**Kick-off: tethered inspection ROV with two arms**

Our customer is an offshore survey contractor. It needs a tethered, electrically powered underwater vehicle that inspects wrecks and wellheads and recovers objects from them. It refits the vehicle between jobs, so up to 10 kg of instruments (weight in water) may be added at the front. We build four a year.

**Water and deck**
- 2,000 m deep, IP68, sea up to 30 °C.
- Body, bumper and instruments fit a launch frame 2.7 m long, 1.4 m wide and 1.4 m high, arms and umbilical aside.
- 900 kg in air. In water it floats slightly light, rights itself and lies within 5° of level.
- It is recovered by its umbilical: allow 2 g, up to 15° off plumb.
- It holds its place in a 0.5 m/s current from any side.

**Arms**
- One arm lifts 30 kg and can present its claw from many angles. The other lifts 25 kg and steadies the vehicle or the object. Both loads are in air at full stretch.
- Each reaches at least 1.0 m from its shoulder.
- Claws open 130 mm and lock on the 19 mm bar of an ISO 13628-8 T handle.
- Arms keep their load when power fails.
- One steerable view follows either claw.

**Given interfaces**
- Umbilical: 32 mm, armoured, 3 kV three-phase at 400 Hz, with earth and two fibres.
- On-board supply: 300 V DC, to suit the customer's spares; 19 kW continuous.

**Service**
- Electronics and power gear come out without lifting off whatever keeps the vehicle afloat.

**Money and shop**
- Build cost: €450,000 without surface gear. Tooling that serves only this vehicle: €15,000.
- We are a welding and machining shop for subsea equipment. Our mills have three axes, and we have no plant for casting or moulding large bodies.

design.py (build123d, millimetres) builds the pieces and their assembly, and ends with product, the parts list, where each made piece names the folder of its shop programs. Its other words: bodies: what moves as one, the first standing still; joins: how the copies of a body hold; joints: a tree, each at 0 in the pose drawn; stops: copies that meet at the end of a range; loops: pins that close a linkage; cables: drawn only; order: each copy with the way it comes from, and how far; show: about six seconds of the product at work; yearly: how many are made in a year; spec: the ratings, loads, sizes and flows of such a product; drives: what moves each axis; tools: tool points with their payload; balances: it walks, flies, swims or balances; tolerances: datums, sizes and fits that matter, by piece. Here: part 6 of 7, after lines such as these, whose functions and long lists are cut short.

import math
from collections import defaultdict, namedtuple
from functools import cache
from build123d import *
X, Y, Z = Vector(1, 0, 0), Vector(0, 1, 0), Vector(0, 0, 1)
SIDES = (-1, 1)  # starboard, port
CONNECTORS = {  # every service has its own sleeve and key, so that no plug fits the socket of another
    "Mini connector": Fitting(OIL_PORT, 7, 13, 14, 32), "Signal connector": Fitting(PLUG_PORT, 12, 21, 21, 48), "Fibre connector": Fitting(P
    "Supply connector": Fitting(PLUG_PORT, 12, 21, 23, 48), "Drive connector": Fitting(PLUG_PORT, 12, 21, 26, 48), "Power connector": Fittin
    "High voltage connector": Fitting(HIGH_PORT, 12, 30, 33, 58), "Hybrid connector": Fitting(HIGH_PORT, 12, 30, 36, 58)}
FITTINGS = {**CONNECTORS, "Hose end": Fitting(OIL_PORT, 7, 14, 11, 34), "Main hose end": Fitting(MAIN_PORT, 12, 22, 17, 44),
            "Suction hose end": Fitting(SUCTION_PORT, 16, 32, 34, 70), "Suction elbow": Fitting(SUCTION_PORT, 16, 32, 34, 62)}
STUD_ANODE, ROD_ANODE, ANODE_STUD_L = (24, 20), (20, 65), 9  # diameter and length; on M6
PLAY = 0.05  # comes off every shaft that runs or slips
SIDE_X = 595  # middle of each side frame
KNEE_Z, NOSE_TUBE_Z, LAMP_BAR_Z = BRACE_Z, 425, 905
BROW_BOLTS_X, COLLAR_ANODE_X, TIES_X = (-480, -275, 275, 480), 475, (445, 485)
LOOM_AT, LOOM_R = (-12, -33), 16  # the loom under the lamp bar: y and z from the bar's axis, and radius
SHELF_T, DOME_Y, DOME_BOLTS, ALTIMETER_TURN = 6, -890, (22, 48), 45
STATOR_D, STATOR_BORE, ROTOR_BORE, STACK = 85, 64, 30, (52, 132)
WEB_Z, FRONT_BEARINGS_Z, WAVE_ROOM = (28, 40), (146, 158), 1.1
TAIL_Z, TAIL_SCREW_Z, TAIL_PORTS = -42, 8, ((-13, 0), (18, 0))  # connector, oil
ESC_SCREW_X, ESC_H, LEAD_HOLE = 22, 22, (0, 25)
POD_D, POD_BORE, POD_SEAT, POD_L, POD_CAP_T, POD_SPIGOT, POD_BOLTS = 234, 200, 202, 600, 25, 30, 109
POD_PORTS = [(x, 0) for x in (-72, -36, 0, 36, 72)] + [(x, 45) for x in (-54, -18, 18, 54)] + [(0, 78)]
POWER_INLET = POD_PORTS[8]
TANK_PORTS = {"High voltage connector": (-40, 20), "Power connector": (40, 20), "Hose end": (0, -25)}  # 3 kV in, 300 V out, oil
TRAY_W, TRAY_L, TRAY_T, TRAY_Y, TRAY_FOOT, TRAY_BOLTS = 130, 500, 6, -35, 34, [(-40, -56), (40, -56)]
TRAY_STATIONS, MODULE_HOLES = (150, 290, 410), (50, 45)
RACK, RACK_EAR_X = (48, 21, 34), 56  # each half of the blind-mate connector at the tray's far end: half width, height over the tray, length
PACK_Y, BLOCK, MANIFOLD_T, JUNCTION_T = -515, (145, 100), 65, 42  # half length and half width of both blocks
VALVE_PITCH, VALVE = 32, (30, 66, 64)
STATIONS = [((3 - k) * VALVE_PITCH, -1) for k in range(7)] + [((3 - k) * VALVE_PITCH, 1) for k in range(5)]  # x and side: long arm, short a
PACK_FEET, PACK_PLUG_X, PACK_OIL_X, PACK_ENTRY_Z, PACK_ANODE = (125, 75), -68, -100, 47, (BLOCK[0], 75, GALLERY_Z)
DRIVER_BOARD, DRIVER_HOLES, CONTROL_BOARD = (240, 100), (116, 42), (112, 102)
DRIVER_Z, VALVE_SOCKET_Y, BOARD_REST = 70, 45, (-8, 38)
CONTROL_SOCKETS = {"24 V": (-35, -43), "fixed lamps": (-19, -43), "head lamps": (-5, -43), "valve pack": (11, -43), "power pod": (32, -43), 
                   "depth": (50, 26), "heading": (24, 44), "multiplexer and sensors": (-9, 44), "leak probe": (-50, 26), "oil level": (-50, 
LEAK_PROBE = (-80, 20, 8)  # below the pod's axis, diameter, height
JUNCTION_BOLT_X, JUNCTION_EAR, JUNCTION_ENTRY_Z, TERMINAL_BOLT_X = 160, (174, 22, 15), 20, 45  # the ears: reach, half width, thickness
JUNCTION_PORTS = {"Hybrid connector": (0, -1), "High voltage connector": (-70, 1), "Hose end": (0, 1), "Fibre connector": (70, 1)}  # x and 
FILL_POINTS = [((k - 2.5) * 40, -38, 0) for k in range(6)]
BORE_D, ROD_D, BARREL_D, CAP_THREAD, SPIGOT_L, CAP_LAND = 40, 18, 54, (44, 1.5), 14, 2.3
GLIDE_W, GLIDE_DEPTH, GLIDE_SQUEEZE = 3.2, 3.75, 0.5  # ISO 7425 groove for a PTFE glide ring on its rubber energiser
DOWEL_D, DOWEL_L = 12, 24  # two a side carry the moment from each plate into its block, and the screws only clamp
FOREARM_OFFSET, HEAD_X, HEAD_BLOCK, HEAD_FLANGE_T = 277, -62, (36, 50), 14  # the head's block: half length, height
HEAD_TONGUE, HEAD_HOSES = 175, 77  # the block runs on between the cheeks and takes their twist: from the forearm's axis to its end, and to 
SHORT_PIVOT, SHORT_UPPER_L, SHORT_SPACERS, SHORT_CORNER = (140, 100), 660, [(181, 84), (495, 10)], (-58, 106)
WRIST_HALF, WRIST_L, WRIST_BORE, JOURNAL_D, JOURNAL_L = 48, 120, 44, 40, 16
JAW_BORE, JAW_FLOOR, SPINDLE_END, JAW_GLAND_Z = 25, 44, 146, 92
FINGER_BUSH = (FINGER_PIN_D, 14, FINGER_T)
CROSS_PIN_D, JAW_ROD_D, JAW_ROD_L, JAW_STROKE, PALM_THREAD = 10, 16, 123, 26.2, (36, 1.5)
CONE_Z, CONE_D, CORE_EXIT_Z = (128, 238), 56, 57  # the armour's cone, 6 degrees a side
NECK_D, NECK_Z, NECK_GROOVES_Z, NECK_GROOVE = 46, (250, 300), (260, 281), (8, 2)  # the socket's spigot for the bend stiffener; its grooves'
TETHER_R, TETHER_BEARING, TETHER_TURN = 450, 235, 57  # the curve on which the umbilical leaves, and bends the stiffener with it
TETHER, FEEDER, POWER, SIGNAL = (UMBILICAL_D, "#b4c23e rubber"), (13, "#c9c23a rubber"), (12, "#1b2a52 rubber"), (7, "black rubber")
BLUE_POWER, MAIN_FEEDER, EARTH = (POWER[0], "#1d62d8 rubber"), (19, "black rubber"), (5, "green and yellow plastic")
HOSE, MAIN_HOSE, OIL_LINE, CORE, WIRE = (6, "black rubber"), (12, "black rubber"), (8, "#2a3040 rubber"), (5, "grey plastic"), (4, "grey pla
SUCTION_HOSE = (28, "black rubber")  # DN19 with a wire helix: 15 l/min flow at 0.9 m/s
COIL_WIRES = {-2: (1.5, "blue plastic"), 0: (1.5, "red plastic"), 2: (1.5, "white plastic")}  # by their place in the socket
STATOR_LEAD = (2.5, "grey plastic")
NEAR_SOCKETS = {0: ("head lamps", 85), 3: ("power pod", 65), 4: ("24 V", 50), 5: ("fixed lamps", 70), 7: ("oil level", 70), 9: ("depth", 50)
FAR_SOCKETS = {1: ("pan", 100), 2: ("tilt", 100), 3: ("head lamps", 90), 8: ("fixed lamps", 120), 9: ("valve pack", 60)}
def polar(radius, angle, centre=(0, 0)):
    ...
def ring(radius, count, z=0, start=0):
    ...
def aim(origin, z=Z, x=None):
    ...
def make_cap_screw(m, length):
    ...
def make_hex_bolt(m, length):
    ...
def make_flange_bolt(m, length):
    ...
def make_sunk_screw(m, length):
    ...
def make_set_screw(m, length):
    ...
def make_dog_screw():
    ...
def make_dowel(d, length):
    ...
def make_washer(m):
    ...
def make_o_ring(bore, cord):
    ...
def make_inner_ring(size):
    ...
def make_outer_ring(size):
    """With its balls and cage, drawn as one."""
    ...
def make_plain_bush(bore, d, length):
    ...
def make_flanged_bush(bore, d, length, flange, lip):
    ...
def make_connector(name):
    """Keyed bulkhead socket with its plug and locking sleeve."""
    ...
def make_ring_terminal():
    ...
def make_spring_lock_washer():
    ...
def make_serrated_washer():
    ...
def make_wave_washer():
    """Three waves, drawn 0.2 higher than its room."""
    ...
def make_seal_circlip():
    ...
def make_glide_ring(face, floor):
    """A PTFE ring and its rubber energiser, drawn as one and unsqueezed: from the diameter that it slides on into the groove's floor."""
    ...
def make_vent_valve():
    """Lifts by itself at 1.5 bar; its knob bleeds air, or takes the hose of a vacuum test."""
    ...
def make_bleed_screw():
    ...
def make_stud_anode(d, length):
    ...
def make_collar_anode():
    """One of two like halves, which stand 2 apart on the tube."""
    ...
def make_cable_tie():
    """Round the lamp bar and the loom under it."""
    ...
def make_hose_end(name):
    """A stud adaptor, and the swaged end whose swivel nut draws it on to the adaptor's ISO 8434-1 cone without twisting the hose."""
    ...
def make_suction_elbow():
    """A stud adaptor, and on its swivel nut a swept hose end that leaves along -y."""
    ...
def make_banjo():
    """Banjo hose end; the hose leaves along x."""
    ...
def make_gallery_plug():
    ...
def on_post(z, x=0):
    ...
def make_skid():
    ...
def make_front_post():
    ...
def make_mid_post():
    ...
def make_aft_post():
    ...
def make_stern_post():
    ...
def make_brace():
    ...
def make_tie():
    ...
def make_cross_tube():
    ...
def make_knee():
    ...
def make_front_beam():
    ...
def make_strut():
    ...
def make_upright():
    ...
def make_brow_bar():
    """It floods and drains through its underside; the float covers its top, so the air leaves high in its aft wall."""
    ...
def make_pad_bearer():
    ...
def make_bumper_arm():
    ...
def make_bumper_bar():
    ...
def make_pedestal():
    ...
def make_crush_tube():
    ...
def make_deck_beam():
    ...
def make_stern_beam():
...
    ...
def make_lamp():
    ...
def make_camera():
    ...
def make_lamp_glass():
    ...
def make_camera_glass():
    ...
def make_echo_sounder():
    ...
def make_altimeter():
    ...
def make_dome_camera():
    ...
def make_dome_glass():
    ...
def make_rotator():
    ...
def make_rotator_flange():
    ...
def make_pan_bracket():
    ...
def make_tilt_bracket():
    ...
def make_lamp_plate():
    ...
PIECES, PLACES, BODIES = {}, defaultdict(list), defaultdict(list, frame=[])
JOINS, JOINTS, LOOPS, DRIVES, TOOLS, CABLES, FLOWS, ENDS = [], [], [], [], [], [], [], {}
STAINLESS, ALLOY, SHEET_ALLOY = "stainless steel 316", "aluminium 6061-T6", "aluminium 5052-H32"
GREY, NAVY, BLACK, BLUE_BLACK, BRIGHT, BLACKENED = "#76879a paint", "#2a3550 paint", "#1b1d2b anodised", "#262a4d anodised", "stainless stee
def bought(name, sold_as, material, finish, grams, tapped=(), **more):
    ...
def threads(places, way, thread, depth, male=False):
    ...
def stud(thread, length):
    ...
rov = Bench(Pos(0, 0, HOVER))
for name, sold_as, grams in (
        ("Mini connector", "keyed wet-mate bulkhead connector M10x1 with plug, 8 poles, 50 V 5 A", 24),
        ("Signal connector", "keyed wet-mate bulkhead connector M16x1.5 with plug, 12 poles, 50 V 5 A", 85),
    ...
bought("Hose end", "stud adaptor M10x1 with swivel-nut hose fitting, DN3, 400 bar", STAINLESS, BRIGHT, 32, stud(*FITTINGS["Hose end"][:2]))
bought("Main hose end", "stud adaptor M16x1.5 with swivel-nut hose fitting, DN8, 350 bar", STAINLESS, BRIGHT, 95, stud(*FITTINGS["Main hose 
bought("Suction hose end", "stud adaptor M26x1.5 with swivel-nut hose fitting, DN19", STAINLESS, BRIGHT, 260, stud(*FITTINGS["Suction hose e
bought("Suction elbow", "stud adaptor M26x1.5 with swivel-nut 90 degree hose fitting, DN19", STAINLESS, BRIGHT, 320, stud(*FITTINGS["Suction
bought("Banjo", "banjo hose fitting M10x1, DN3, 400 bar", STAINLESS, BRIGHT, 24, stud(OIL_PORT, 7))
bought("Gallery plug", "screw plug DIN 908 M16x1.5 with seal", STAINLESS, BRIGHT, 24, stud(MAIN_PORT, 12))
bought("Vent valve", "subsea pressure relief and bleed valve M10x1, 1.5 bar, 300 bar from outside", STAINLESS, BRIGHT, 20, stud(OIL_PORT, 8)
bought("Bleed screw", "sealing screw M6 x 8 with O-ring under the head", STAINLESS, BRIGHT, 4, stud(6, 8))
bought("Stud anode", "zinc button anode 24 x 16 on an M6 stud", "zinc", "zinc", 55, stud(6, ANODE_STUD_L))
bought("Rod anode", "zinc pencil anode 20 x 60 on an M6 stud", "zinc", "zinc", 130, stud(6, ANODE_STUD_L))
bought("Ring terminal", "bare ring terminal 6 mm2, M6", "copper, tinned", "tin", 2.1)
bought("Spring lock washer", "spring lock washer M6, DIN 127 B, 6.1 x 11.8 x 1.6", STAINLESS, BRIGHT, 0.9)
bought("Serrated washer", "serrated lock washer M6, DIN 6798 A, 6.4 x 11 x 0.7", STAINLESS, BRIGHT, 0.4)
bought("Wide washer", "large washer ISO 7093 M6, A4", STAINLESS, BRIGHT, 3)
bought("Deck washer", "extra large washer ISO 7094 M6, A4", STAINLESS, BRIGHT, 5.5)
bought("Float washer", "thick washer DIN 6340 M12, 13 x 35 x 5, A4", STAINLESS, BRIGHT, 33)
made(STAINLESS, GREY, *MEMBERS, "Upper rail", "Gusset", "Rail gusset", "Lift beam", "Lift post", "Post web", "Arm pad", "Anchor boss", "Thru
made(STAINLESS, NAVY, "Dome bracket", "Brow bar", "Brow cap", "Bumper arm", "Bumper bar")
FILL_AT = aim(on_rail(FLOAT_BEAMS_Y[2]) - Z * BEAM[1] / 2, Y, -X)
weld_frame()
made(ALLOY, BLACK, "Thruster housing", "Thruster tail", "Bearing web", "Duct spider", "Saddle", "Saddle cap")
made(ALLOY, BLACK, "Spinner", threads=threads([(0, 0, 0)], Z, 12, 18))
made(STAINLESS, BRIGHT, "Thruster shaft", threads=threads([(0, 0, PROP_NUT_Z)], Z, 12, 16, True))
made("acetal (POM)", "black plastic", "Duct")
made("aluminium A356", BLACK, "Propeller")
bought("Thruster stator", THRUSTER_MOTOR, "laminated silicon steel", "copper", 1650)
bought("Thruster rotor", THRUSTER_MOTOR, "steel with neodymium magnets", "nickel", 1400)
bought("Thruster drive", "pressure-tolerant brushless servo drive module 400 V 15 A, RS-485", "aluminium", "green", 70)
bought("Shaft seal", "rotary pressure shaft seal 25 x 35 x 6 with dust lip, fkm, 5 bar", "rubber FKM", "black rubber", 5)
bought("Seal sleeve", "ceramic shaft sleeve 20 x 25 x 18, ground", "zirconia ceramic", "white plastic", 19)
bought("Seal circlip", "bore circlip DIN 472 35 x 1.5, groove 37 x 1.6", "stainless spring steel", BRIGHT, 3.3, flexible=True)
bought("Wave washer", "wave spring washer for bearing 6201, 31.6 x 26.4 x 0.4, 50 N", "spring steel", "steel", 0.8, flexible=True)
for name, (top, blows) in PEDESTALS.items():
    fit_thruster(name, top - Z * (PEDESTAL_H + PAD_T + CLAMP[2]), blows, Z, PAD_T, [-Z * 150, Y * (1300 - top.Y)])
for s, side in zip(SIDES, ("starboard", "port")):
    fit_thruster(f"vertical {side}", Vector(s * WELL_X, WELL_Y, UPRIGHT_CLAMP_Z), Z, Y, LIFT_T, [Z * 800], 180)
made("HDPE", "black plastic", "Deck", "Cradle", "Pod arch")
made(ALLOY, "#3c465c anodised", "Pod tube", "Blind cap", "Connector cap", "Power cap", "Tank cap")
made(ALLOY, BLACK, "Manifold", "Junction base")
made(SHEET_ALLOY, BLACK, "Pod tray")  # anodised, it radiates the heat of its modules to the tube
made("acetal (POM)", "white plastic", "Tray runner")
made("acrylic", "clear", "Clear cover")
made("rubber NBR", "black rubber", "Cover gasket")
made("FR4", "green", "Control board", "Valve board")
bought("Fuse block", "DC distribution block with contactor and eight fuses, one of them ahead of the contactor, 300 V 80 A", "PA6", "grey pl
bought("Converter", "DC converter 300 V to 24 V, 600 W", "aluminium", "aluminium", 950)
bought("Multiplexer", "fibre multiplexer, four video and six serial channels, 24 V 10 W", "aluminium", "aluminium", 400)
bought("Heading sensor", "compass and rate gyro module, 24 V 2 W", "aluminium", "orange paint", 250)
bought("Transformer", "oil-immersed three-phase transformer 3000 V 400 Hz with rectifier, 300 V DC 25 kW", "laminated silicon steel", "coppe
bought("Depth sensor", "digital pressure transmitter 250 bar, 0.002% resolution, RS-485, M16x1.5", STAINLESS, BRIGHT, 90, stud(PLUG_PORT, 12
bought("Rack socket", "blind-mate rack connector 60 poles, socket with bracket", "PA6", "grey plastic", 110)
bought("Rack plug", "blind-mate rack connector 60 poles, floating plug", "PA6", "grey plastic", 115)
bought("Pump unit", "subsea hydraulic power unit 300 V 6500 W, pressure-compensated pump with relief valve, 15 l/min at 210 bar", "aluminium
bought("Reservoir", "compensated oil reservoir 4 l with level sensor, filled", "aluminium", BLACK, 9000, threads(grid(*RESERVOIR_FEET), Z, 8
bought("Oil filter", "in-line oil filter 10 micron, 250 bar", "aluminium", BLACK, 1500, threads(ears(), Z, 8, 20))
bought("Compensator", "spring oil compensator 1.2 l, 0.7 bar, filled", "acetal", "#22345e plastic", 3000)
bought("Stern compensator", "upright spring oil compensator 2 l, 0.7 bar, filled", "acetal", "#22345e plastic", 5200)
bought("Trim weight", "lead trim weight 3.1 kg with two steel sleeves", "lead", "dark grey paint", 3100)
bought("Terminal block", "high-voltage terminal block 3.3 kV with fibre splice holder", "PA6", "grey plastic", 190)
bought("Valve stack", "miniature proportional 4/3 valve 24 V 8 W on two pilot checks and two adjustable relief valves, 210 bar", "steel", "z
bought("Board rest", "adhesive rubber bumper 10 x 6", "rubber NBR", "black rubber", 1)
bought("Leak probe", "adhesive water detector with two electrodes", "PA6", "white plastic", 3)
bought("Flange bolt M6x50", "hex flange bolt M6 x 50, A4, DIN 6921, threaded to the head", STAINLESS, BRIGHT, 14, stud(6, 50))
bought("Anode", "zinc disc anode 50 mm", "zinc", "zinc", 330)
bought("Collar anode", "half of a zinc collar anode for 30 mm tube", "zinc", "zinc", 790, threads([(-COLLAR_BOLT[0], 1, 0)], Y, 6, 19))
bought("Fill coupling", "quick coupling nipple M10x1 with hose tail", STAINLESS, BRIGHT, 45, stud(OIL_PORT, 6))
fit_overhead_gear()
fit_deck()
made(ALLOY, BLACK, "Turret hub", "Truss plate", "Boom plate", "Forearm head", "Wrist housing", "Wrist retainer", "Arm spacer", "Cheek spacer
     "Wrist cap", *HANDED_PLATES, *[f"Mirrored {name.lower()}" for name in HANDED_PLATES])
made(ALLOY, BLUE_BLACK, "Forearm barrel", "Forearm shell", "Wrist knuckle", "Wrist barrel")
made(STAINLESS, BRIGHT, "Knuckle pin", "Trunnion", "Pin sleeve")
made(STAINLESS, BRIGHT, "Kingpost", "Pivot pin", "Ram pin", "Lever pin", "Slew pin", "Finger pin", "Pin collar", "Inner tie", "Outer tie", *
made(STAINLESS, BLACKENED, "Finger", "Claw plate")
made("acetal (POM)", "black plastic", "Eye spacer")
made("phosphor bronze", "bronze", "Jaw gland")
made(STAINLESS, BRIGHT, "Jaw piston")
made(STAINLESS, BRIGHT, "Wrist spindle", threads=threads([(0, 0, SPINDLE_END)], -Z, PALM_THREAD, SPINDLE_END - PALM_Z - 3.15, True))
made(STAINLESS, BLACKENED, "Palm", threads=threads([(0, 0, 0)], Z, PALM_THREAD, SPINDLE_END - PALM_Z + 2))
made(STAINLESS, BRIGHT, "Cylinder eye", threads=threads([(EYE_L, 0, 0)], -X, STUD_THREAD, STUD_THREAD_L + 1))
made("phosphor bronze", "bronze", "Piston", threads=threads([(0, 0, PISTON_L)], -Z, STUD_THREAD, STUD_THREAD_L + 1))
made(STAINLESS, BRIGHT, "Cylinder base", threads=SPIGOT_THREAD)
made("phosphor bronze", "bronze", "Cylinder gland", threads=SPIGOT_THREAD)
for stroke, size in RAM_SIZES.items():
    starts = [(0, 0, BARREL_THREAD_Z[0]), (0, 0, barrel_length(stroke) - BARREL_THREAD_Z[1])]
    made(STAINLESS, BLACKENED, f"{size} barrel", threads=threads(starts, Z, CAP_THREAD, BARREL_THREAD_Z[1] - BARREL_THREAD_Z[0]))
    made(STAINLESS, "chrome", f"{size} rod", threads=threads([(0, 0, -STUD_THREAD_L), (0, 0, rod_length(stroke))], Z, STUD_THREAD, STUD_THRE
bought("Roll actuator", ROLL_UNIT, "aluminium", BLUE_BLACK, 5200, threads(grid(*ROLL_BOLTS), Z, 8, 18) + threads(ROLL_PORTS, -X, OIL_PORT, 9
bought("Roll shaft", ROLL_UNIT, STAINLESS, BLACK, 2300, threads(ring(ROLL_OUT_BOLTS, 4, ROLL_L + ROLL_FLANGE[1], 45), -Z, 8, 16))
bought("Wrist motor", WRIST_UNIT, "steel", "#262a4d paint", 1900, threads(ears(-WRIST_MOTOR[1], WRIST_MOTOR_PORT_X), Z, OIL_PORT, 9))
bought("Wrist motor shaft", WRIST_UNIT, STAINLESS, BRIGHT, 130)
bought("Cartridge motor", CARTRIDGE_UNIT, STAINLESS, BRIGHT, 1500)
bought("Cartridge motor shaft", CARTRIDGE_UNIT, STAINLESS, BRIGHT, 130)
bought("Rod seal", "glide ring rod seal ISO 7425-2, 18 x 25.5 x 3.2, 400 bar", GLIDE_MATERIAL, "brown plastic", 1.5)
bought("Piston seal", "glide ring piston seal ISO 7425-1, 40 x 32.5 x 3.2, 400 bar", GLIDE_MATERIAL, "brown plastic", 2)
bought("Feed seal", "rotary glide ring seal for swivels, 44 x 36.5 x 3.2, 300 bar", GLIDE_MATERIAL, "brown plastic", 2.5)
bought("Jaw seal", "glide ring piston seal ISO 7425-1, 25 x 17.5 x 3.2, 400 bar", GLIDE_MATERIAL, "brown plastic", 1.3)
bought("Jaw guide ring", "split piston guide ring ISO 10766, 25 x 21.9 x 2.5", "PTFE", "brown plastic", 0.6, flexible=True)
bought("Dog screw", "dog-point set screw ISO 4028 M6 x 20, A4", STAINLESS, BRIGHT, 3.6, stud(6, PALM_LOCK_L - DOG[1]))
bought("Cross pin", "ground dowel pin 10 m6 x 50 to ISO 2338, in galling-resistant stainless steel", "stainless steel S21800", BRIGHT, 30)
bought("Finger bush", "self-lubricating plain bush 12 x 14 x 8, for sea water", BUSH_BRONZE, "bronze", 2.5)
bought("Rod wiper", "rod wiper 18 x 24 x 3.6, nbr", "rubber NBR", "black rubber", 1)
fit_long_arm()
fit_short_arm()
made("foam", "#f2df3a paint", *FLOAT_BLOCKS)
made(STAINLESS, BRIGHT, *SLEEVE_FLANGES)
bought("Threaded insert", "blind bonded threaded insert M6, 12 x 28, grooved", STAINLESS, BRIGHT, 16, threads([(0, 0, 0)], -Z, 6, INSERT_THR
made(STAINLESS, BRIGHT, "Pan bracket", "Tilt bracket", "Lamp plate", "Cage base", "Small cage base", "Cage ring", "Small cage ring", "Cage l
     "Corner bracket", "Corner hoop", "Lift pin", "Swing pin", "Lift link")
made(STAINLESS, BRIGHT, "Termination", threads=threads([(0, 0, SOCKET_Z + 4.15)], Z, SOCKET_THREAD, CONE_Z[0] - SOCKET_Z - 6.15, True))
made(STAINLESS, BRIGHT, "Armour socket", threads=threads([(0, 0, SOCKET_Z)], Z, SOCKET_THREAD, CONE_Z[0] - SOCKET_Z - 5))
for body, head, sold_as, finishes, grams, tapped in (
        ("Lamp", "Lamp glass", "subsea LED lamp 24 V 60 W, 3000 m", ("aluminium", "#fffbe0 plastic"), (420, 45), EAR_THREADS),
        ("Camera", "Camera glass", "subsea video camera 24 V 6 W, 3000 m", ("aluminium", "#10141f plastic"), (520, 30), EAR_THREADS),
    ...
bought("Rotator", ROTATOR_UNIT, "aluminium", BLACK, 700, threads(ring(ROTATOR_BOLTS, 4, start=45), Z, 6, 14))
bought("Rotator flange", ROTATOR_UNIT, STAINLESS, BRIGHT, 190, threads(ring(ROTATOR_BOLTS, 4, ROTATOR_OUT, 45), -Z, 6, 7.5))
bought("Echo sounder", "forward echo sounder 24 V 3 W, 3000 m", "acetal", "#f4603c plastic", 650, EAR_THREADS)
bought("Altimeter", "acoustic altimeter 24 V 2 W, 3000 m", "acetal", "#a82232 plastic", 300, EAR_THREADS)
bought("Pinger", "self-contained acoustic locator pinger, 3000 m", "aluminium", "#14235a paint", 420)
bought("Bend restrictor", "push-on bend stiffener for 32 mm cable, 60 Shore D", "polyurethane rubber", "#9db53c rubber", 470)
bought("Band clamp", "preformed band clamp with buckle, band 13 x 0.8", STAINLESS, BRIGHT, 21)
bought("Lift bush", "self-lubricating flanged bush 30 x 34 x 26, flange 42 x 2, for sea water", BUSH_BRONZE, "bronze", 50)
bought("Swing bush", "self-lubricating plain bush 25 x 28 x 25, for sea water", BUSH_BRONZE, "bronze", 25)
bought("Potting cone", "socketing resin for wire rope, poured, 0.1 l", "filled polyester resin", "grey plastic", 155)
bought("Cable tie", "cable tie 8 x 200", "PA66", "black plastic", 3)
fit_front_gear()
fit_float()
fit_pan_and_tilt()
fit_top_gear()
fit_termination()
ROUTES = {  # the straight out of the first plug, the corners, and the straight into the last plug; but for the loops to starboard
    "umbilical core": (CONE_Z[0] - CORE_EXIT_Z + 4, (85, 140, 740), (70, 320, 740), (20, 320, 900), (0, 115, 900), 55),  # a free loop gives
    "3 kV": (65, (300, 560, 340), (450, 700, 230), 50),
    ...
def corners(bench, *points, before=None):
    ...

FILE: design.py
def lay(kind, path, radius=None):
    """Rounds each corner as widely as its legs allow; a leg from one body to another keeps a free span."""
    d, finish = kind
    ways = [(b.at - a.at).normalized() for a, b in zip(path, path[1:])]
    bends = [0, *[math.tan(math.radians(u.get_angle(v)) / 2) for u, v in zip(ways, ways[1:])], 0]
    radii = [(b.at - a.at).length * (0.96 if a.after == b.before else 0.6) / max(bends[k] + bends[k + 1], 0.01) for k, (a, b) in enumerate(zip(path, path[1:]))]
    tangents = [0, *[bend * min(u, v, radius or 20 * d) for bend, u, v in zip(bends[1:], radii, radii[1:])], 0]
    through = []
    for k, way in enumerate(ways):
        through += [[path[k].after, list(path[k].at + way * tangents[k]), list(way)], [path[k + 1].before, list(path[k + 1].at - way * tangents[k + 1]), list(way)]]
    CABLES.append({"d": d, "finish": finish, "through": through})


def connect(name, kind, start, end, lane=(), bench=rov):
    first, *points, last = ROUTES[name]
    lay(kind, [*corners(start, (0, 0, 0), (0, 0, first)), *lane, *corners(bench, *points), *corners(end, (0, 0, last), (0, 0, 0))])


def bundled(lane, place, kind, four=False):
    """The lane of one cable of a close-packed bundle; place 0 is its middle, except in a bundle of four."""
    pitch = kind[0] + 0.4
    x, y, _ = (ring(pitch / math.sqrt(2), 4, start=45) if four else [(0, 0, 0), *ring(pitch, 6), *ring(pitch * math.sqrt(3), 6, start=30)])[place]
    ways = [(b.at - a.at).normalized() for a, b in zip(lane, lane[1:])]
    across = ways[0].cross(Z).normalized()
    offset, shifted = across * x + across.cross(ways[0]) * y, []
    for corner, arrives, leaves in zip(lane, ways[:1] + ways, ways + ways[-1:]):
        mitre = (arrives + leaves).normalized()
        shifted.append(corner._replace(at=corner.at + offset - arrives * (offset.dot(mitre) / arrives.dot(mitre))))
        offset -= mitre * (2 * offset.dot(mitre))
    return shifted


def lay_power():
    socket, (core, high, _, fibre), (tank_in, tank_out, _) = ENDS["termination"], ENDS["junction box"], ENDS["transformer tank"]
    (along, across), knee = polar(TETHER_R, TETHER_TURN), NECK_Z[1] + TETHER_R * math.tan(math.radians(TETHER_TURN / 2))
    lay(TETHER, corners(socket, (0, 0, CONE_Z[0]), (0, 0, knee), (*polar(across, TETHER_BEARING), knee + along), (-305, -500, 915), (-380, -700, 1025)), TETHER_R)
    beside_pin = corners(socket.at(body=rov.body), (85, 0, CORE_EXIT_Z - 4), before=socket)
    connect("umbilical core", FEEDER, socket.at(aim((0, 0, CONE_Z[0]), -Z)), core, beside_pin)
    connect("3 kV", FEEDER, high, tank_in)
    connect("fibres", SIGNAL, fibre, ENDS["control pod"][8])
    out = ENDS["power pod"]
    connect("300 V", MAIN_FEEDER, tank_out, out[POD_PORTS.index(POWER_INLET)])
    connect("pump", FEEDER, out[4], ENDS["pump"][0])
    connect("24 V", POWER, out[0], ENDS["control pod"][4])
    connect("bus", SIGNAL, out[1], ENDS["control pod"][3])
    for name in ("transformer tank earth", "power pod earth", "control pod earth", "junction box earth"):
        connect(name, EARTH, *ENDS[name])
    for name, port in (("fore starboard", 2), ("vertical starboard", 3), ("aft starboard", 5), ("aft port", 6), ("fore port", 7), ("vertical port", 9)):
        unit, plug, _ = ENDS[name]
        connect(name, BLUE_POWER if name == "fore starboard" else POWER, out[port], plug)
        lay(CORE, corners(unit, (*TAIL_PORTS[0], TAIL_Z + 12), (*TAIL_PORTS[0], WEB_Z[0] - ESC_H)))
        lay(STATOR_LEAD, corners(unit, (0, 16, 14), (*LEAD_HOLE, 14), (*LEAD_HOLE, STACK[0] - 4), (0, STATOR_BORE / 2 + 1, STACK[0] - 4)))


def lay_signals():
    """One loom a side runs along the deck's edge, up the front post and in under the lamp bar."""
    near, far = ENDS["control pod"], ENDS["control pod, far cap"]
    devices = {**ENDS, "level": ENDS["reservoir"][2], "valves": ENDS["valve pack"][0], "beacon": ENDS["beacon"][0], "sonar": ENDS["sonar"][0]}
    looms = (  # device, its connector on the pod, and the corners of the loom that it follows
        [("starboard lamp", near[0], 9), ("mono", near[1], 9), ("beacon", near[2], 9), ("clear", near[5], 9), ("altimeter", near[6], 5), ("level", near[7], 0)],
        [("pilot camera", far[4], 9), ("port lamp", far[3], 9), ("tilt", far[2], 9), ("pan", far[1], 9), ("sonar", far[0], 9), ("zoom", far[5], 9), ("orange", far[6], 9),
         ("dome", far[7], 5), ("low", far[8], 4), ("valves", far[9], 0)])
    for s, loom in zip(SIDES, looms):
        x = s * (SIDE_X - 25)
        under_bar = [on_post(LAMP_BAR_Z, across) + Vector(0, *LOOM_AT) for across in (x, s * (TIES_X[1] + 5), s * (TIES_X[0] - 5), s * (TIES_X[0] - 20))]
        lane = corners(rov, (s * 495, 110, 160), (s * 495, -20, 56), (s * 495, -200, 54), (s * 555, -330, 56), on_post(75, s * 555) - Y * 52, *under_bar)
        for place, (name, plug, count) in enumerate(loom):
            connect(name, SIGNAL, plug, devices[name], bundled(lane, place, SIGNAL)[:count])


def lay_inner_wiring():
    """Inside the pods, the junction box and the valve pack"""
    inner, stations = POD_CAP_T - FITTINGS["Signal connector"].stud, [-POD_SPIGOT - station for station in TRAY_STATIONS]
    power, control, tank, box, pack = (ENDS[f"in the {name}"] for name in ("power pod", "control pod", "transformer tank", "junction box", "valve pack"))
    drop = lambda socket, height: [(CONTROL_SOCKETS[socket][0], TRAY_Y + y, stations[0] - CONTROL_SOCKETS[socket][1]) for y in (height, 20)]
    for k, (x, y) in enumerate(sorted(POD_PORTS)):
        pin, tail, port = (k - 4.5) * 8, [(x, y, inner), (x, y, -POD_SPIGOT), (x, y, -POD_SPIGOT - 19)], POD_PORTS.index((x, y))
        to_multiplexer = lambda s: [(pin, TRAY_Y + y, stations[1] + s * z) for y, z in ((52, 100), (25, 70), (25, 48))]
        lay(CORE, corners(power, *tail, (pin, TRAY_Y + 40, stations[0] + 65), (pin, TRAY_Y + 40, stations[0] + 48)))
        lay(WIRE, corners(control, *tail, *(drop(*NEAR_SOCKETS[port]) if port in NEAR_SOCKETS else to_multiplexer(1))))
        bend = POD_SPIGOT - POD_L + (27 if y else 16)
        lay(WIRE, corners(control, (-x, y, -POD_L - inner), (-x, y, POD_SPIGOT - POD_L), (-x, y, bend), (-0.6 * x, TRAY_Y + RACK[1], bend)))
        far_tail = [(pin, TRAY_Y + high, RACK[2] / 2 - POD_SPIGOT - TRAY_L) for high in (RACK[1], 56)]
        lay(WIRE, corners(control, *far_tail, *(drop(*FAR_SOCKETS[port]) if port in FAR_SOCKETS else to_multiplexer(-1))))
    lay(CORE, corners(power, (0, TRAY_Y + 30, stations[0] - 48), (0, TRAY_Y + 30, stations[1] + 50)))
    for socket, station, top in (("multiplexer and sensors", stations[1], 40), ("heading", stations[2] + 20, 36)):
        lay(WIRE, corners(control, *[(CONTROL_SOCKETS[socket][0], TRAY_Y + y, station) for y in (top, 60)], *drop(socket, 60)))
    probe = [(0, LEAK_PROBE[0], -POD_SPIGOT - z) for z in (LEAK_PROBE[2], 30)]
    lay(WIRE, corners(control, *probe, (-TRAY_W / 2 - 12, TRAY_Y - 10, stations[0] + 30), (-TRAY_W / 2 - 12, TRAY_Y + 30, stations[0]), *drop("leak probe", 46)))
    lay(WIRE, corners(power, *probe, *[(x, TRAY_Y + y, stations[0] + z) for x, y, z in ((-TRAY_W / 2 - 12, -10, 30), (-TRAY_W / 2 - 12, 30, 0), (-45, 30, 0))]))
    for x, y in list(TANK_PORTS.values())[:2]:
        lay(CORE, corners(tank, (x, y, inner), (x, y, -POD_SPIGOT - 45)))
    rise = lambda x, s, low, high: [(x, s * (BLOCK[1] - y), z) for y, z in ((12, low), (21, low), (37, low), (37, high))]
    for x, s in (place for fitting, place in JUNCTION_PORTS.items() if fitting in CONNECTORS):
        lay(CORE, corners(box, *rise(x, s, JUNCTION_ENTRY_Z, JUNCTION_T + 14), (x, s * 18, JUNCTION_T + 14)))
    lay(EARTH, [*corners(ENDS["earth core"], (0, 0, 0), (0, 0, 50)), *corners(box, (30, -18, JUNCTION_T + 14))])
    over_board = MANIFOLD_T + DRIVER_Z + 5
    lay(WIRE, corners(pack, *rise(PACK_PLUG_X, 1, PACK_ENTRY_Z, over_board), (PACK_PLUG_X, DRIVER_BOARD[1] / 2, over_board)))
    for x, s in STATIONS:
        for pin, wire in COIL_WIRES.items():
            lay(wire, corners(pack, *[(x + pin, s * y, MANIFOLD_T + z) for y, z in ((62, VALVE[2]), (62, DRIVER_Z + 17), (VALVE_SOCKET_Y, DRIVER_Z + 17), (VALVE_SOCKET_Y, DRIVER_Z + 8))]))


def lay_oil_lines():
    (_, motor_oil, motor_fill, suction, delivery), (outlet, oil_fill, _, *returns) = ENDS["pump"], ENDS["reservoir"]
    lay(SUCTION_HOSE, corners(outlet, (0, 0, 0), (0, 0, suction.point()[0] - outlet.point()[0])) + corners(suction, (0, 0, 0)))  # one bend
    for name, start, end in (
            ("delivery", delivery, ENDS["pressure filter"][1]), ("pressure", ENDS["pressure filter"][0], ENDS["galleries"][1]),
            ("long return", ENDS["galleries"][0], ENDS["return filter"][0]), ("filtered return", ENDS["return filter"][1], returns[0]), ("short return", ENDS["galleries"][2], returns[1])):
        connect(name, MAIN_HOSE, start, end)
    first, second, third, fourth = [ENDS[f"compensator {k}"] for k in range(1, 5)]
    for side, ports in (("starboard", first[1:4]), ("port", fourth[1:4])):
        for where, port in zip(("fore", "vertical", "aft"), ports):
            connect(f"{where} {side} oil", OIL_LINE, port, ENDS[f"{where} {side}"][2])
    for name, start, end in (("motor oil", second[0], motor_oil), ("valve pack oil", second[1], ENDS["valve pack"][1]), ("junction box oil", third[0], ENDS["junction box"][2]),
                             ("transformer oil", third[1], ENDS["transformer tank"][2])):  # the oil that insulates 3 kV has the third compensator to itself
        connect(name, OIL_LINE, start, end)
    for k, (coupling, end) in enumerate(zip(reversed(FILL_POINTS), (first[0], second[3], motor_fill, oil_fill, third[2], fourth[0])), 1):
        connect(f"fill {k}", OIL_LINE, rov.at(FILL_AT * aim(Vector(coupling) + Z * (SHELF_T - 20), -Z)), end)


def lay_hoses(arm, lane, functions, onward):
    """Two hoses a function, bundled on the port side of the links; they bend on the pivots' axes."""
    valves = iter(ENDS[f"{arm} valves"])
    for k, (function, count, link) in enumerate(functions):
        for j, end in enumerate(ENDS[f"{arm} {function}"]):
            name = f"{function} {'AB'[j]}"
            connect(f"{arm} {name}", HOSE, next(valves), end, bundled(lane, 2 * k + j + 1, HOSE)[:count] + onward.get(name, []) if count else (), link)


HAND_HOSES = ("jaw A", "jaw B", "wrist A", "wrist B")


def lay_long_arm():
    turret, upper, bracket, fork, hand = (ENDS[f"long {link}"] for link in ("turret", "upper arm", "bracket", "fork", "hand"))
    over_head, hole = HEAD_X - HEAD_BLOCK[1] - 36, FOREARM_OFFSET - HEAD_HOSES
    bight = corners(rov, (-235, -520, 160), (-235, -495, 300), (-300, -580, 310), (-320, -640, 180))  # it stands free, and pays out for the slew
    lane = [*bight, *corners(turret, (30, 170, -88)), *corners(upper, (0, 0, -80), before=turret),
            *corners(bracket, (0, 0, -80), before=upper), *corners(bracket, (-8, 80, -80), (25, 150, -75), (25, hole, 0), (over_head, hole, 0), (over_head, FOREARM_OFFSET, 0), (HEAD_X, FOREARM_OFFSET, 0)),
            *corners(fork, (8, 0, 0))]  # six hoses twist in the roll actuator's bore
    # four of them pass aft of the pitch cylinder, leave the forearm by its window, and bend on the knuckle's axis
    to_hand = [*corners(fork, (8, 0, 0), (40, -38, 0), (100, -38, 0), (145, -4, -38), (215, 0, -82)), *corners(hand, (0, -82, BALL_Z), before=fork), *corners(hand, (0, -60, 0))]
    onward = {name: bundled(to_hand, place, HOSE, four=True)[1:-1] for place, name in enumerate(HAND_HOSES)}
    lay_hoses("long", lane, (("jaw", 14, hand), ("wrist", 14, hand), ("pitch", 14, fork), ("roll", 8, bracket), ("elbow", 6, upper), ("shoulder", 6, upper), ("slew", 0, rov)), onward)


def lay_short_arm():
    turret, upper, bracket = (ENDS[f"short {link}"] for link in ("turret", "upper arm", "bracket"))
    lane = [*corners(rov, (235, -610, 140), (330, -670, 215)), *corners(turret, (0, 215, 0), before=rov), *corners(turret, (20, 205, -80), (65, 110, -80)),
            *corners(upper, (0, 0, -80), before=turret), *corners(upper, (SHORT_UPPER_L - 110, 50, -80)), *corners(bracket, (0, 0, -80), before=upper)]
    lay_hoses("short", lane, (("jaw", 8, bracket), ("wrist", 8, bracket), ("elbow", 6, upper), ("shoulder", 6, upper), ("slew", 0, rov)), {})


lay_power()
lay_signals()
lay_inner_wiring()
lay_oil_lines()
lay_long_arm()
lay_short_arm()


STANDARDS = {"Cap screw": "ISO4762", "Hex bolt": "ISO4017", "Sunk screw": "ISO10642", "Set screw": "ISO4026", "Dowel": "ISO2338", "Washer": "ISO7089"}  # all in A4-80 stainless

for name in PLACES:
    kind, _, size = name.rpartition(" ")
    if kind in STANDARDS:
        PIECES[name] = {"bought": f"{STANDARDS[kind]} {size}", "material": STAINLESS, "finish": BRIGHT}
    elif kind == "O ring":
        PIECES[name] = {"bought": f"ORING {size}", "material": "rubber NBR"}
    elif kind in ("Inner ring", "Outer ring"):
        PIECES[name] = {"bought": f"BEARING {size}"}
    elif kind in ("Plain bush", "Flanged bush"):
        bore, d, length, flange, lip = [*map(float, size.split("x")), 0, 0][:5]
        grams = 1.66e-3 * math.pi / 4 * ((d ** 2 - bore ** 2) * length + (flange ** 2 - d ** 2) * lip)
        bought(name, f"{kind.lower()} {size} for use under water, takes up under 0.1% of it, 75 MPa", "PPS plastic, fibre-filled, with solid lubricant", "dark grey plastic", round(grams, 1))
    elif kind == "Standoff":
        length = int(size.partition("x")[2])
        bought(name, f"male-female hexagon standoff {size}", "brass", "brass", length / 5, stud(3, 6) + threads([(0, 0, length)], -Z, 3, 7.5))

if __name__ == "__main__":
    assembly = Compound(children=[
        *[at * make_skid() for at in PLACES["Skid"]],  # Skid
        *[at * make_stern_post() for at in PLACES["Stern post"]],  # Stern post
        *[at * make_aft_post() for at in PLACES["Aft post"]],  # Aft post
        *[at * make_tie() for at in PLACES["Tie"]],  # Tie
        *[at * make_mid_post() for at in PLACES["Mid post"]],  # Mid post
        *[at * make_upper_rail() for at in PLACES["Upper rail"]],  # Upper rail
        *[at * make_gusset() for at in PLACES["Gusset"]],  # Gusset
        *[at * make_rail_gusset() for at in PLACES["Rail gusset"]],  # Rail gusset
        *[at * make_front_post() for at in PLACES["Front post"]],  # Front post
        *[at * make_brace() for at in PLACES["Brace"]],  # Brace
        *[at * make_front_beam() for at in PLACES["Front beam"]],  # Front beam
        *[at * make_deck_beam() for at in PLACES["Deck beam"]],  # Deck beam
        *[at * make_stern_beam() for at in PLACES["Stern beam"]],  # Stern beam
        *[at * make_dipped_beam() for at in PLACES["Dipped beam"]],  # Dipped beam
        *[at * make_gear_beam() for at in PLACES["Gear beam"]],  # Gear beam
        *[at * make_float_beam() for at in PLACES["Float beam"]],  # Float beam
        *[at * make_crush_tube() for at in PLACES["Crush tube"]],  # Crush tube
        *[at * make_cross_tube() for at in PLACES["Cross tube"]],  # Cross tube
        *[at * make_lift_beam() for at in PLACES["Lift beam"]],  # Lift beam
        *[at * make_lift_post() for at in PLACES["Lift post"]],  # Lift post
        *[at * make_post_web() for at in PLACES["Post web"]],  # Post web
        *[at * make_knee() for at in PLACES["Knee"]],  # Knee
        *[at * make_strut() for at in PLACES["Strut"]],  # Strut
        *[at * make_pad_bearer() for at in PLACES["Pad bearer"]],  # Pad bearer
        *[at * make_arm_pad() for at in PLACES["Arm pad"]],  # Arm pad
        *[at * make_anchor_boss() for at in PLACES["Anchor boss"]],  # Anchor boss
        *[at * make_upright() for at in PLACES["Upright"]],  # Upright
        *[at * make_brow_bar() for at in PLACES["Brow bar"]],  # Brow bar
        *[at * make_brow_cap() for at in PLACES["Brow cap"]],  # Brow cap
        *[at * make_bumper_arm() for at in PLACES["Bumper arm"]],  # Bumper arm
        *[at * make_bumper_bar() for at in PLACES["Bumper bar"]],  # Bumper bar
        *[at * make_pan_plate() for at in PLACES["Pan plate"]],  # Pan plate
        *[at * make_nose_shelf() for at in PLACES["Nose shelf"]],  # Nose shelf
        *[at * make_dome_bracket() for at in PLACES["Dome bracket"]],  # Dome bracket
        *[at * make_stern_shelf() for at in PLACES["Stern shelf"]],  # Stern shelf
        *[at * make_fill_panel() for at in PLACES["Fill panel"]],  # Fill panel
        *[at * make_lamp_tab() for at in PLACES["Lamp tab"]],  # Lamp tab
        *[at * make_pedestal() for at in PLACES["Pedestal"]],  # Pedestal
        *[at * make_thruster_pad() for at in PLACES["Thruster pad"]],  # Thruster pad
        *[at * make_thruster_shaft() for at in PLACES["Thruster shaft"]],  # Thruster shaft
        *[at * make_thruster_rotor() for at in PLACES["Thruster rotor"]],  # Thruster rotor
        *[at * make_thruster_housing() for at in PLACES["Thruster housing"]],  # Thruster housing
        *[at * make_outer_ring(6004) for at in PLACES["Outer ring 6004"]],  # Outer ring 6004
        *[at * make_inner_ring(6004) for at in PLACES["Inner ring 6004"]],  # Inner ring 6004
        *[at * make_outer_ring(6002) for at in PLACES["Outer ring 6002"]],  # Outer ring 6002
        *[at * make_inner_ring(6002) for at in PLACES["Inner ring 6002"]],  # Inner ring 6002
        *[at * make_thruster_stator() for at in PLACES["Thruster stator"]],  # Thruster stator
        *[at * make_bearing_web() for at in PLACES["Bearing web"]],  # Bearing web
        *[at * make_wave_washer() for at in PLACES["Wave washer"]],  # Wave washer
        *[at * make_thruster_drive() for at in PLACES["Thruster drive"]],  # Thruster drive
        *[at * make_cap_screw(4, 30) for at in PLACES["Cap screw M4x30"]],  # Cap screw M4x30
        *[at * make_thruster_tail() for at in PLACES["Thruster tail"]],  # Thruster tail
        *[at * make_o_ring(83, 3) for at in PLACES["O ring 83x3"]],  # O ring 83x3
        *[at * make_connector("Drive connector") for at in PLACES["Drive connector"]],  # Drive connector
        *[at * make_hose_end("Hose end") for at in PLACES["Hose end"]],  # Hose end
        *[at * make_sunk_screw(5, 12) for at in PLACES["Sunk screw M5x12"]],  # Sunk screw M5x12
        *[at * make_bleed_screw() for at in PLACES["Bleed screw"]],  # Bleed screw
        *[at * make_seal_sleeve() for at in PLACES["Seal sleeve"]],  # Seal sleeve
        *[at * make_shaft_seal() for at in PLACES["Shaft seal"]],  # Shaft seal
        *[at * make_seal_circlip() for at in PLACES["Seal circlip"]],  # Seal circlip
        *[at * make_dowel(5, 36) for at in PLACES["Dowel 5x36"]],  # Dowel 5x36
        *[at * make_duct() for at in PLACES["Duct"]],  # Duct
        *[at * make_duct_spider() for at in PLACES["Duct spider"]],  # Duct spider
        *[at * make_cap_screw(5, 25) for at in PLACES["Cap screw M5x25"]],  # Cap screw M5x25
        *[at * make_cap_screw(5, 16) for at in PLACES["Cap screw M5x16"]],  # Cap screw M5x16
        *[at * make_propeller() for at in PLACES["Propeller"]],  # Propeller
        *[at * make_spinner() for at in PLACES["Spinner"]],  # Spinner
        *[at * make_set_screw(5, 16) for at in PLACES["Set screw M5x16"]],  # Set screw M5x16
        *[at * make_saddle() for at in PLACES["Saddle"]],  # Saddle
        *[at * make_saddle_cap() for at in PLACES["Saddle cap"]],  # Saddle cap
        *[at * make_cap_screw(8, 55) for at in PLACES["Cap screw M8x55"]],  # Cap screw M8x55
        *[at * make_cap_screw(8, 30) for at in PLACES["Cap screw M8x30"]],  # Cap screw M8x30
        *[at * make_stud_anode(*STUD_ANODE) for at in PLACES["Stud anode"]],  # Stud anode
        *[at * make_cap_screw(8, 40) for at in PLACES["Cap screw M8x40"]],  # Cap screw M8x40
        *[at * make_junction_base() for at in PLACES["Junction base"]],  # Junction base
        *[at * make_connector("Hybrid connector") for at in PLACES["Hybrid connector"]],  # Hybrid connector
        *[at * make_connector("High voltage connector") for at in PLACES["High voltage connector"]],  # High voltage connector
        *[at * make_connector("Fibre connector") for at in PLACES["Fibre connector"]],  # Fibre connector
        *[at * make_vent_valve() for at in PLACES["Vent valve"]],  # Vent valve
        *[at * make_ring_terminal() for at in PLACES["Ring terminal"]],  # Ring terminal
        *[at * make_spring_lock_washer() for at in PLACES["Spring lock washer"]],  # Spring lock washer
        *[at * make_cap_screw(6, 16) for at in PLACES["Cap screw M6x16"]],  # Cap screw M6x16
        *[at * make_terminal_block() for at in PLACES["Terminal block"]],  # Terminal block
        *[at * make_cover_gasket() for at in PLACES["Cover gasket"]],  # Cover gasket
        *[at * make_clear_cover() for at in PLACES["Clear cover"]],  # Clear cover
        *[at * make_washer(6) for at in PLACES["Washer M6"]],  # Washer M6
        *[at * make_cap_screw(6, 25) for at in PLACES["Cap screw M6x25"]],  # Cap screw M6x25
        *[at * make_hex_bolt(8, 45) for at in PLACES["Hex bolt M8x45"]],  # Hex bolt M8x45
        *[at * make_cap_screw(6, 30) for at in PLACES["Cap screw M6x30"]],  # Cap screw M6x30
        *[at * make_compensator() for at in PLACES["Compensator"]],  # Compensator
        *[at * make_stern_compensator() for at in PLACES["Stern compensator"]],  # Stern compensator
        *[at * make_fill_coupling() for at in PLACES["Fill coupling"]],  # Fill coupling
        *[at * make_deck() for at in PLACES["Deck"]],  # Deck
        *[at * make_cradle() for at in PLACES["Cradle"]],  # Cradle
        *[at * make_sunk_screw(8, 40) for at in PLACES["Sunk screw M8x40"]],  # Sunk screw M8x40
        *[at * make_pump_unit() for at in PLACES["Pump unit"]],  # Pump unit
        *[at * make_hose_end("Main hose end") for at in PLACES["Main hose end"]],  # Main hose end
        *[at * make_suction_elbow() for at in PLACES["Suction elbow"]],  # Suction elbow
        *[at * make_hose_end("Suction hose end") for at in PLACES["Suction hose end"]],  # Suction hose end
        *[at * make_reservoir() for at in PLACES["Reservoir"]],  # Reservoir
        *[at * make_connector("Mini connector") for at in PLACES["Mini connector"]],  # Mini connector
        *[at * make_oil_filter() for at in PLACES["Oil filter"]],  # Oil filter
        *[at * make_manifold() for at in PLACES["Manifold"]],  # Manifold
        *[at * make_gallery_plug() for at in PLACES["Gallery plug"]],  # Gallery plug
        *[at * make_connector("Signal connector") for at in PLACES["Signal connector"]],  # Signal connector
        *[at * make_valve_stack() for at in PLACES["Valve stack"]],  # Valve stack
        *[at * make_cap_screw(4, 70) for at in PLACES["Cap screw M4x70"]],  # Cap screw M4x70
        *[at * make_board_rest() for at in PLACES["Board rest"]],  # Board rest
        *[at * make_standoff(3, 70) for at in PLACES["Standoff M3x70"]],  # Standoff M3x70
        *[at * make_valve_board() for at in PLACES["Valve board"]],  # Valve board
        *[at * make_cap_screw(3, 8) for at in PLACES["Cap screw M3x8"]],  # Cap screw M3x8
        *[at * make_sunk_screw(8, 35) for at in PLACES["Sunk screw M8x35"]],  # Sunk screw M8x35
        *[at * make_pod_tube() for at in PLACES["Pod tube"]],  # Pod tube
        *[at * make_blind_cap() for at in PLACES["Blind cap"]],  # Blind cap
        *[at * make_o_ring(196, 3.5) for at in PLACES["O ring 196x3.5"]],  # O ring 196x3.5
        *[at * make_tank_cap() for at in PLACES["Tank cap"]],  # Tank cap
        *[at * make_connector("Power connector") for at in PLACES["Power connector"]],  # Power connector
        *[at * make_transformer() for at in PLACES["Transformer"]],  # Transformer
        *[at * make_cap_screw(8, 25) for at in PLACES["Cap screw M8x25"]],  # Cap screw M8x25
        *[at * make_serrated_washer() for at in PLACES["Serrated washer"]],  # Serrated washer
        *[at * make_cap_screw(6, 40) for at in PLACES["Cap screw M6x40"]],  # Cap screw M6x40
        *[at * make_pod_arch() for at in PLACES["Pod arch"]],  # Pod arch
        *[at * make_flange_bolt(6, 50) for at in PLACES["Flange bolt M6x50"]],  # Flange bolt M6x50
        *[at * make_power_cap() for at in PLACES["Power cap"]],  # Power cap
        *[at * make_leak_probe() for at in PLACES["Leak probe"]],  # Leak probe
        *[at * make_connector("Supply connector") for at in PLACES["Supply connector"]],  # Supply connector
        *[at * make_pod_tray() for at in PLACES["Pod tray"]],  # Pod tray
        *[at * make_tray_runner() for at in PLACES["Tray runner"]],  # Tray runner
        *[at * make_cap_screw(4, 25) for at in PLACES["Cap screw M4x25"]],  # Cap screw M4x25
        *[at * make_fuse_block() for at in PLACES["Fuse block"]],  # Fuse block
        *[at * make_converter() for at in PLACES["Converter"]],  # Converter
        *[at * make_connector_cap() for at in PLACES["Connector cap"]],  # Connector cap
        *[at * make_standoff(3, 10) for at in PLACES["Standoff M3x10"]],  # Standoff M3x10
        *[at * make_control_board() for at in PLACES["Control board"]],  # Control board
        *[at * make_multiplexer() for at in PLACES["Multiplexer"]],  # Multiplexer
        *[at * make_heading_sensor() for at in PLACES["Heading sensor"]],  # Heading sensor
        *[at * make_rack_socket() for at in PLACES["Rack socket"]],  # Rack socket
        *[at * make_rack_plug() for at in PLACES["Rack plug"]],  # Rack plug
        *[at * make_depth_sensor() for at in PLACES["Depth sensor"]],  # Depth sensor
        *[at * make_wide_washer("Deck washer") for at in PLACES["Deck washer"]],  # Deck washer
        *[at * make_hex_bolt(6, 50) for at in PLACES["Hex bolt M6x50"]],  # Hex bolt M6x50
        *[at * make_trim_weight() for at in PLACES["Trim weight"]],  # Trim weight
        *[at * make_hex_bolt(8, 80) for at in PLACES["Hex bolt M8x80"]],  # Hex bolt M8x80
        *[at * make_anode() for at in PLACES["Anode"]],  # Anode
        *[at * make_hex_bolt(6, 45) for at in PLACES["Hex bolt M6x45"]],  # Hex bolt M6x45
        *[at * make_collar_anode() for at in PLACES["Collar anode"]],  # Collar anode
        *[at * make_turret_hub() for at in PLACES["Turret hub"]],  # Turret hub
        *[at * make_flanged_bush(50, 55, 24, 63, 2) for at in PLACES["Flanged bush 50x55x24x63x2"]],  # Flanged bush 50x55x24x63x2
        *[at * make_flanged_bush(45, 50, 30, 58, 2) for at in PLACES["Flanged bush 45x50x30x58x2"]],  # Flanged bush 45x50x30x58x2
        *[at * make_dowel(DOWEL_D, DOWEL_L) for at in PLACES["Dowel 12x24"]],  # Dowel 12x24
        *[at * make_long_turret_cheek() for at in PLACES["Long turret cheek"]],  # Long turret cheek
        *[at * make_mirrored(make_long_turret_cheek) for at in PLACES["Mirrored long turret cheek"]],  # Mirrored long turret cheek
        *[at * make_flanged_bush(20, 23, 11.5, 30, 1.5) for at in PLACES["Flanged bush 20x23x11.5x30x1.5"]],  # Flanged bush 20x23x11.5x30x1.5
        *[at * make_sunk_screw(8, 30) for at in PLACES["Sunk screw M8x30"]],  # Sunk screw M8x30
        *[at * make_slew_pin() for at in PLACES["Slew pin"]],  # Slew pin
        *[at * make_long_barrel() for at in PLACES["Long barrel"]],  # Long barrel
        *[at * make_long_rod() for at in PLACES["Long rod"]],  # Long rod
        *[at * make_piston() for at in PLACES["Piston"]],  # Piston
        *[at * make_glide_ring(BORE_D, BORE_D - 2 * GLIDE_DEPTH) for at in PLACES["Piston seal"]],  # Piston seal
        *[at * make_cylinder_base() for at in PLACES["Cylinder base"]],  # Cylinder base
        *[at * make_o_ring(41, 2) for at in PLACES["O ring 41x2"]],  # O ring 41x2
        *[at * make_banjo() for at in PLACES["Banjo"]],  # Banjo
        *[at * make_cylinder_gland() for at in PLACES["Cylinder gland"]],  # Cylinder gland
        *[at * make_plain_bush(30, 34, 20) for at in PLACES["Plain bush 30x34x20"]],  # Plain bush 30x34x20
        *[at * make_glide_ring(ROD_D - PLAY, ROD_D + 2 * GLIDE_DEPTH) for at in PLACES["Rod seal"]],  # Rod seal
        *[at * make_rod_wiper() for at in PLACES["Rod wiper"]],  # Rod wiper
        *[at * make_cylinder_eye() for at in PLACES["Cylinder eye"]],  # Cylinder eye
        *[at * make_ram_cap() for at in PLACES["Ram cap"]],  # Ram cap
        *[at * make_sunk_screw(8, 20) for at in PLACES["Sunk screw M8x20"]],  # Sunk screw M8x20
        *[at * make_kingpost() for at in PLACES["Kingpost"]],  # Kingpost
        *[at * make_sunk_screw(12, 30) for at in PLACES["Sunk screw M12x30"]],  # Sunk screw M12x30
        *[at * make_broad_cap() for at in PLACES["Broad cap"]],  # Broad cap
        *[at * make_short_barrel() for at in PLACES["Short barrel"]],  # Short barrel
        *[at * make_short_rod() for at in PLACES["Short rod"]],  # Short rod
        *[at * make_pin_collar() for at in PLACES["Pin collar"]],  # Pin collar
        *[at * make_lever_pin() for at in PLACES["Lever pin"]],  # Lever pin
        *[at * make_set_screw(6, 6) for at in PLACES["Set screw M6x6"]],  # Set screw M6x6
        *[at * make_truss_plate() for at in PLACES["Truss plate"]],  # Truss plate
        *[at * make_arm_spacer() for at in PLACES["Arm spacer"]],  # Arm spacer
        *[at * make_pin_cap() for at in PLACES["Pin cap"]],  # Pin cap
        *[at * make_pivot_pin() for at in PLACES["Pivot pin"]],  # Pivot pin
        *[at * make_eye_spacer() for at in PLACES["Eye spacer"]],  # Eye spacer
        *[at * make_ram_pin() for at in PLACES["Ram pin"]],  # Ram pin
        *[at * make_forearm_head() for at in PLACES["Forearm head"]],  # Forearm head
        *[at * make_stud_anode(*ROD_ANODE) for at in PLACES["Rod anode"]],  # Rod anode
        *[at * make_roll_actuator() for at in PLACES["Roll actuator"]],  # Roll actuator
        *[at * make_roll_shaft() for at in PLACES["Roll shaft"]],  # Roll shaft
        *[at * make_elbow_cheek() for at in PLACES["Elbow cheek"]],  # Elbow cheek
        *[at * make_mirrored(make_elbow_cheek) for at in PLACES["Mirrored elbow cheek"]],  # Mirrored elbow cheek
        *[at * make_forearm_barrel() for at in PLACES["Forearm barrel"]],  # Forearm barrel
        *[at * make_forearm_shell() for at in PLACES["Forearm shell"]],  # Forearm shell
        *[at * make_wrist_knuckle() for at in PLACES["Wrist knuckle"]],  # Wrist knuckle
        *[at * make_wrist_barrel() for at in PLACES["Wrist barrel"]],  # Wrist barrel
        *[at * make_wrist_cap() for at in PLACES["Wrist cap"]],  # Wrist cap
        *[at * make_cartridge_motor() for at in PLACES["Cartridge motor"]],  # Cartridge motor
        *[at * make_wrist_motor_shaft() for at in PLACES["Cartridge motor shaft"]],  # Cartridge motor shaft
        *[at * make_cap_screw(6, 60) for at in PLACES["Cap screw M6x60"]],  # Cap screw M6x60
        *[at * make_pitch_barrel() for at in PLACES["Pitch barrel"]],  # Pitch barrel
        *[at * make_pitch_rod() for at in PLACES["Pitch rod"]],  # Pitch rod
        *[at * make_knuckle_pin() for at in PLACES["Knuckle pin"]],  # Knuckle pin
        *[at * make_trunnion() for at in PLACES["Trunnion"]],  # Trunnion
        *[at * make_pin_sleeve() for at in PLACES["Pin sleeve"]],  # Pin sleeve
        *[at * make_wrist_housing() for at in PLACES["Wrist housing"]],  # Wrist housing
        *[at * make_plain_bush(40, 44, 16) for at in PLACES["Plain bush 40x44x16"]],  # Plain bush 40x44x16
        *[at * make_wrist_spindle() for at in PLACES["Wrist spindle"]],  # Wrist spindle
        *[at * make_glide_ring(WRIST_BORE, WRIST_BORE - 2 * GLIDE_DEPTH) for at in PLACES["Feed seal"]],  # Feed seal
        *[at * make_jaw_piston() for at in PLACES["Jaw piston"]],  # Jaw piston
        *[at * make_glide_ring(JAW_BORE, JAW_BORE - 2 * GLIDE_DEPTH) for at in PLACES["Jaw seal"]],  # Jaw seal
        *[at * make_jaw_guide_ring() for at in PLACES["Jaw guide ring"]],  # Jaw guide ring
        *[at * make_o_ring(23.5, 2) for at in PLACES["O ring 23.5x2"]],  # O ring 23.5x2
        *[at * make_jaw_gland() for at in PLACES["Jaw gland"]],  # Jaw gland
        *[at * make_o_ring(15.5, 2) for at in PLACES["O ring 15.5x2"]],  # O ring 15.5x2
        *[at * make_wrist_retainer() for at in PLACES["Wrist retainer"]],  # Wrist retainer
        *[at * make_sunk_screw(6, 20) for at in PLACES["Sunk screw M6x20"]],  # Sunk screw M6x20
        *[at * make_wrist_motor() for at in PLACES["Wrist motor"]],  # Wrist motor

        *[at * make_wrist_motor_shaft() for at in PLACES["Wrist motor shaft"]],  # Wrist motor shaft
        *[at * make_palm() for at in PLACES["Palm"]],  # Palm
        *[at * make_dog_screw() for at in PLACES["Dog screw"]],  # Dog screw
        *[at * make_dowel(CROSS_PIN_D, 50) for at in PLACES["Cross pin"]],  # Cross pin
        *[at * make_plain_bush(*FINGER_BUSH) for at in PLACES["Finger bush"]],  # Finger bush
        *[at * make_finger() for at in PLACES["Finger"]],  # Finger
        *[at * make_inner_tie() for at in PLACES["Inner tie"]],  # Inner tie
        *[at * make_sunk_screw(6, 16) for at in PLACES["Sunk screw M6x16"]],  # Sunk screw M6x16
        *[at * make_outer_tie() for at in PLACES["Outer tie"]],  # Outer tie
        *[at * make_claw_plate() for at in PLACES["Claw plate"]],  # Claw plate
        *[at * make_cap_screw(8, 16) for at in PLACES["Cap screw M8x16"]],  # Cap screw M8x16
        *[at * make_finger_pin() for at in PLACES["Finger pin"]],  # Finger pin
        *[at * make_wide_washer("Wide washer") for at in PLACES["Wide washer"]],  # Wide washer
        *[at * make_cap_screw(6, 12) for at in PLACES["Cap screw M6x12"]],  # Cap screw M6x12
        *[at * make_short_turret_cheek() for at in PLACES["Short turret cheek"]],  # Short turret cheek
        *[at * make_mirrored(make_short_turret_cheek) for at in PLACES["Mirrored short turret cheek"]],  # Mirrored short turret cheek
        *[at * make_boom_plate() for at in PLACES["Boom plate"]],  # Boom plate
        *[at * make_forearm_cheek() for at in PLACES["Forearm cheek"]],  # Forearm cheek
        *[at * make_mirrored(make_forearm_cheek) for at in PLACES["Mirrored forearm cheek"]],  # Mirrored forearm cheek
        *[at * make_cheek_spacer() for at in PLACES["Cheek spacer"]],  # Cheek spacer
        *[at * make_lamp() for at in PLACES["Lamp"]],  # Lamp
        *[at * make_lamp_glass() for at in PLACES["Lamp glass"]],  # Lamp glass
        *[at * make_cap_screw(6, 20) for at in PLACES["Cap screw M6x20"]],  # Cap screw M6x20
        *[at * make_echo_sounder() for at in PLACES["Echo sounder"]],  # Echo sounder
        *[at * make_camera() for at in PLACES["Camera"]],  # Camera
        *[at * make_camera_glass() for at in PLACES["Camera glass"]],  # Camera glass
        *[at * make_altimeter() for at in PLACES["Altimeter"]],  # Altimeter
        *[at * make_dome_camera() for at in PLACES["Dome camera"]],  # Dome camera
        *[at * make_dome_glass() for at in PLACES["Dome glass"]],  # Dome glass
        *[at * make_cap_screw(5, 10) for at in PLACES["Cap screw M5x10"]],  # Cap screw M5x10
        *[at * make_cable_tie() for at in PLACES["Cable tie"]],  # Cable tie
        *[at * make_float_sleeve("Tall sleeve") for at in PLACES["Tall sleeve"]],  # Tall sleeve
        *[at * make_threaded_insert() for at in PLACES["Threaded insert"]],  # Threaded insert
        *[at * make_wide_washer("Float washer") for at in PLACES["Float washer"]],  # Float washer
        *[at * make_cap_screw(12, 55) for at in PLACES["Cap screw M12x55"]],  # Cap screw M12x55
        *[at * make_hex_bolt(6, 70) for at in PLACES["Hex bolt M6x70"]],  # Hex bolt M6x70
        *[at * make_float_sleeve("Float sleeve") for at in PLACES["Float sleeve"]],  # Float sleeve
        *[at * make_rotator_flange() for at in PLACES["Rotator flange"]],  # Rotator flange
        *[at * make_rotator() for at in PLACES["Rotator"]],  # Rotator
        *[at * make_pan_bracket() for at in PLACES["Pan bracket"]],  # Pan bracket
        *[at * make_tilt_bracket() for at in PLACES["Tilt bracket"]],  # Tilt bracket
        *[at * make_lamp_plate() for at in PLACES["Lamp plate"]],  # Lamp plate
        *[at * make_cap_screw(6, 22) for at in PLACES["Cap screw M6x22"]],  # Cap screw M6x22
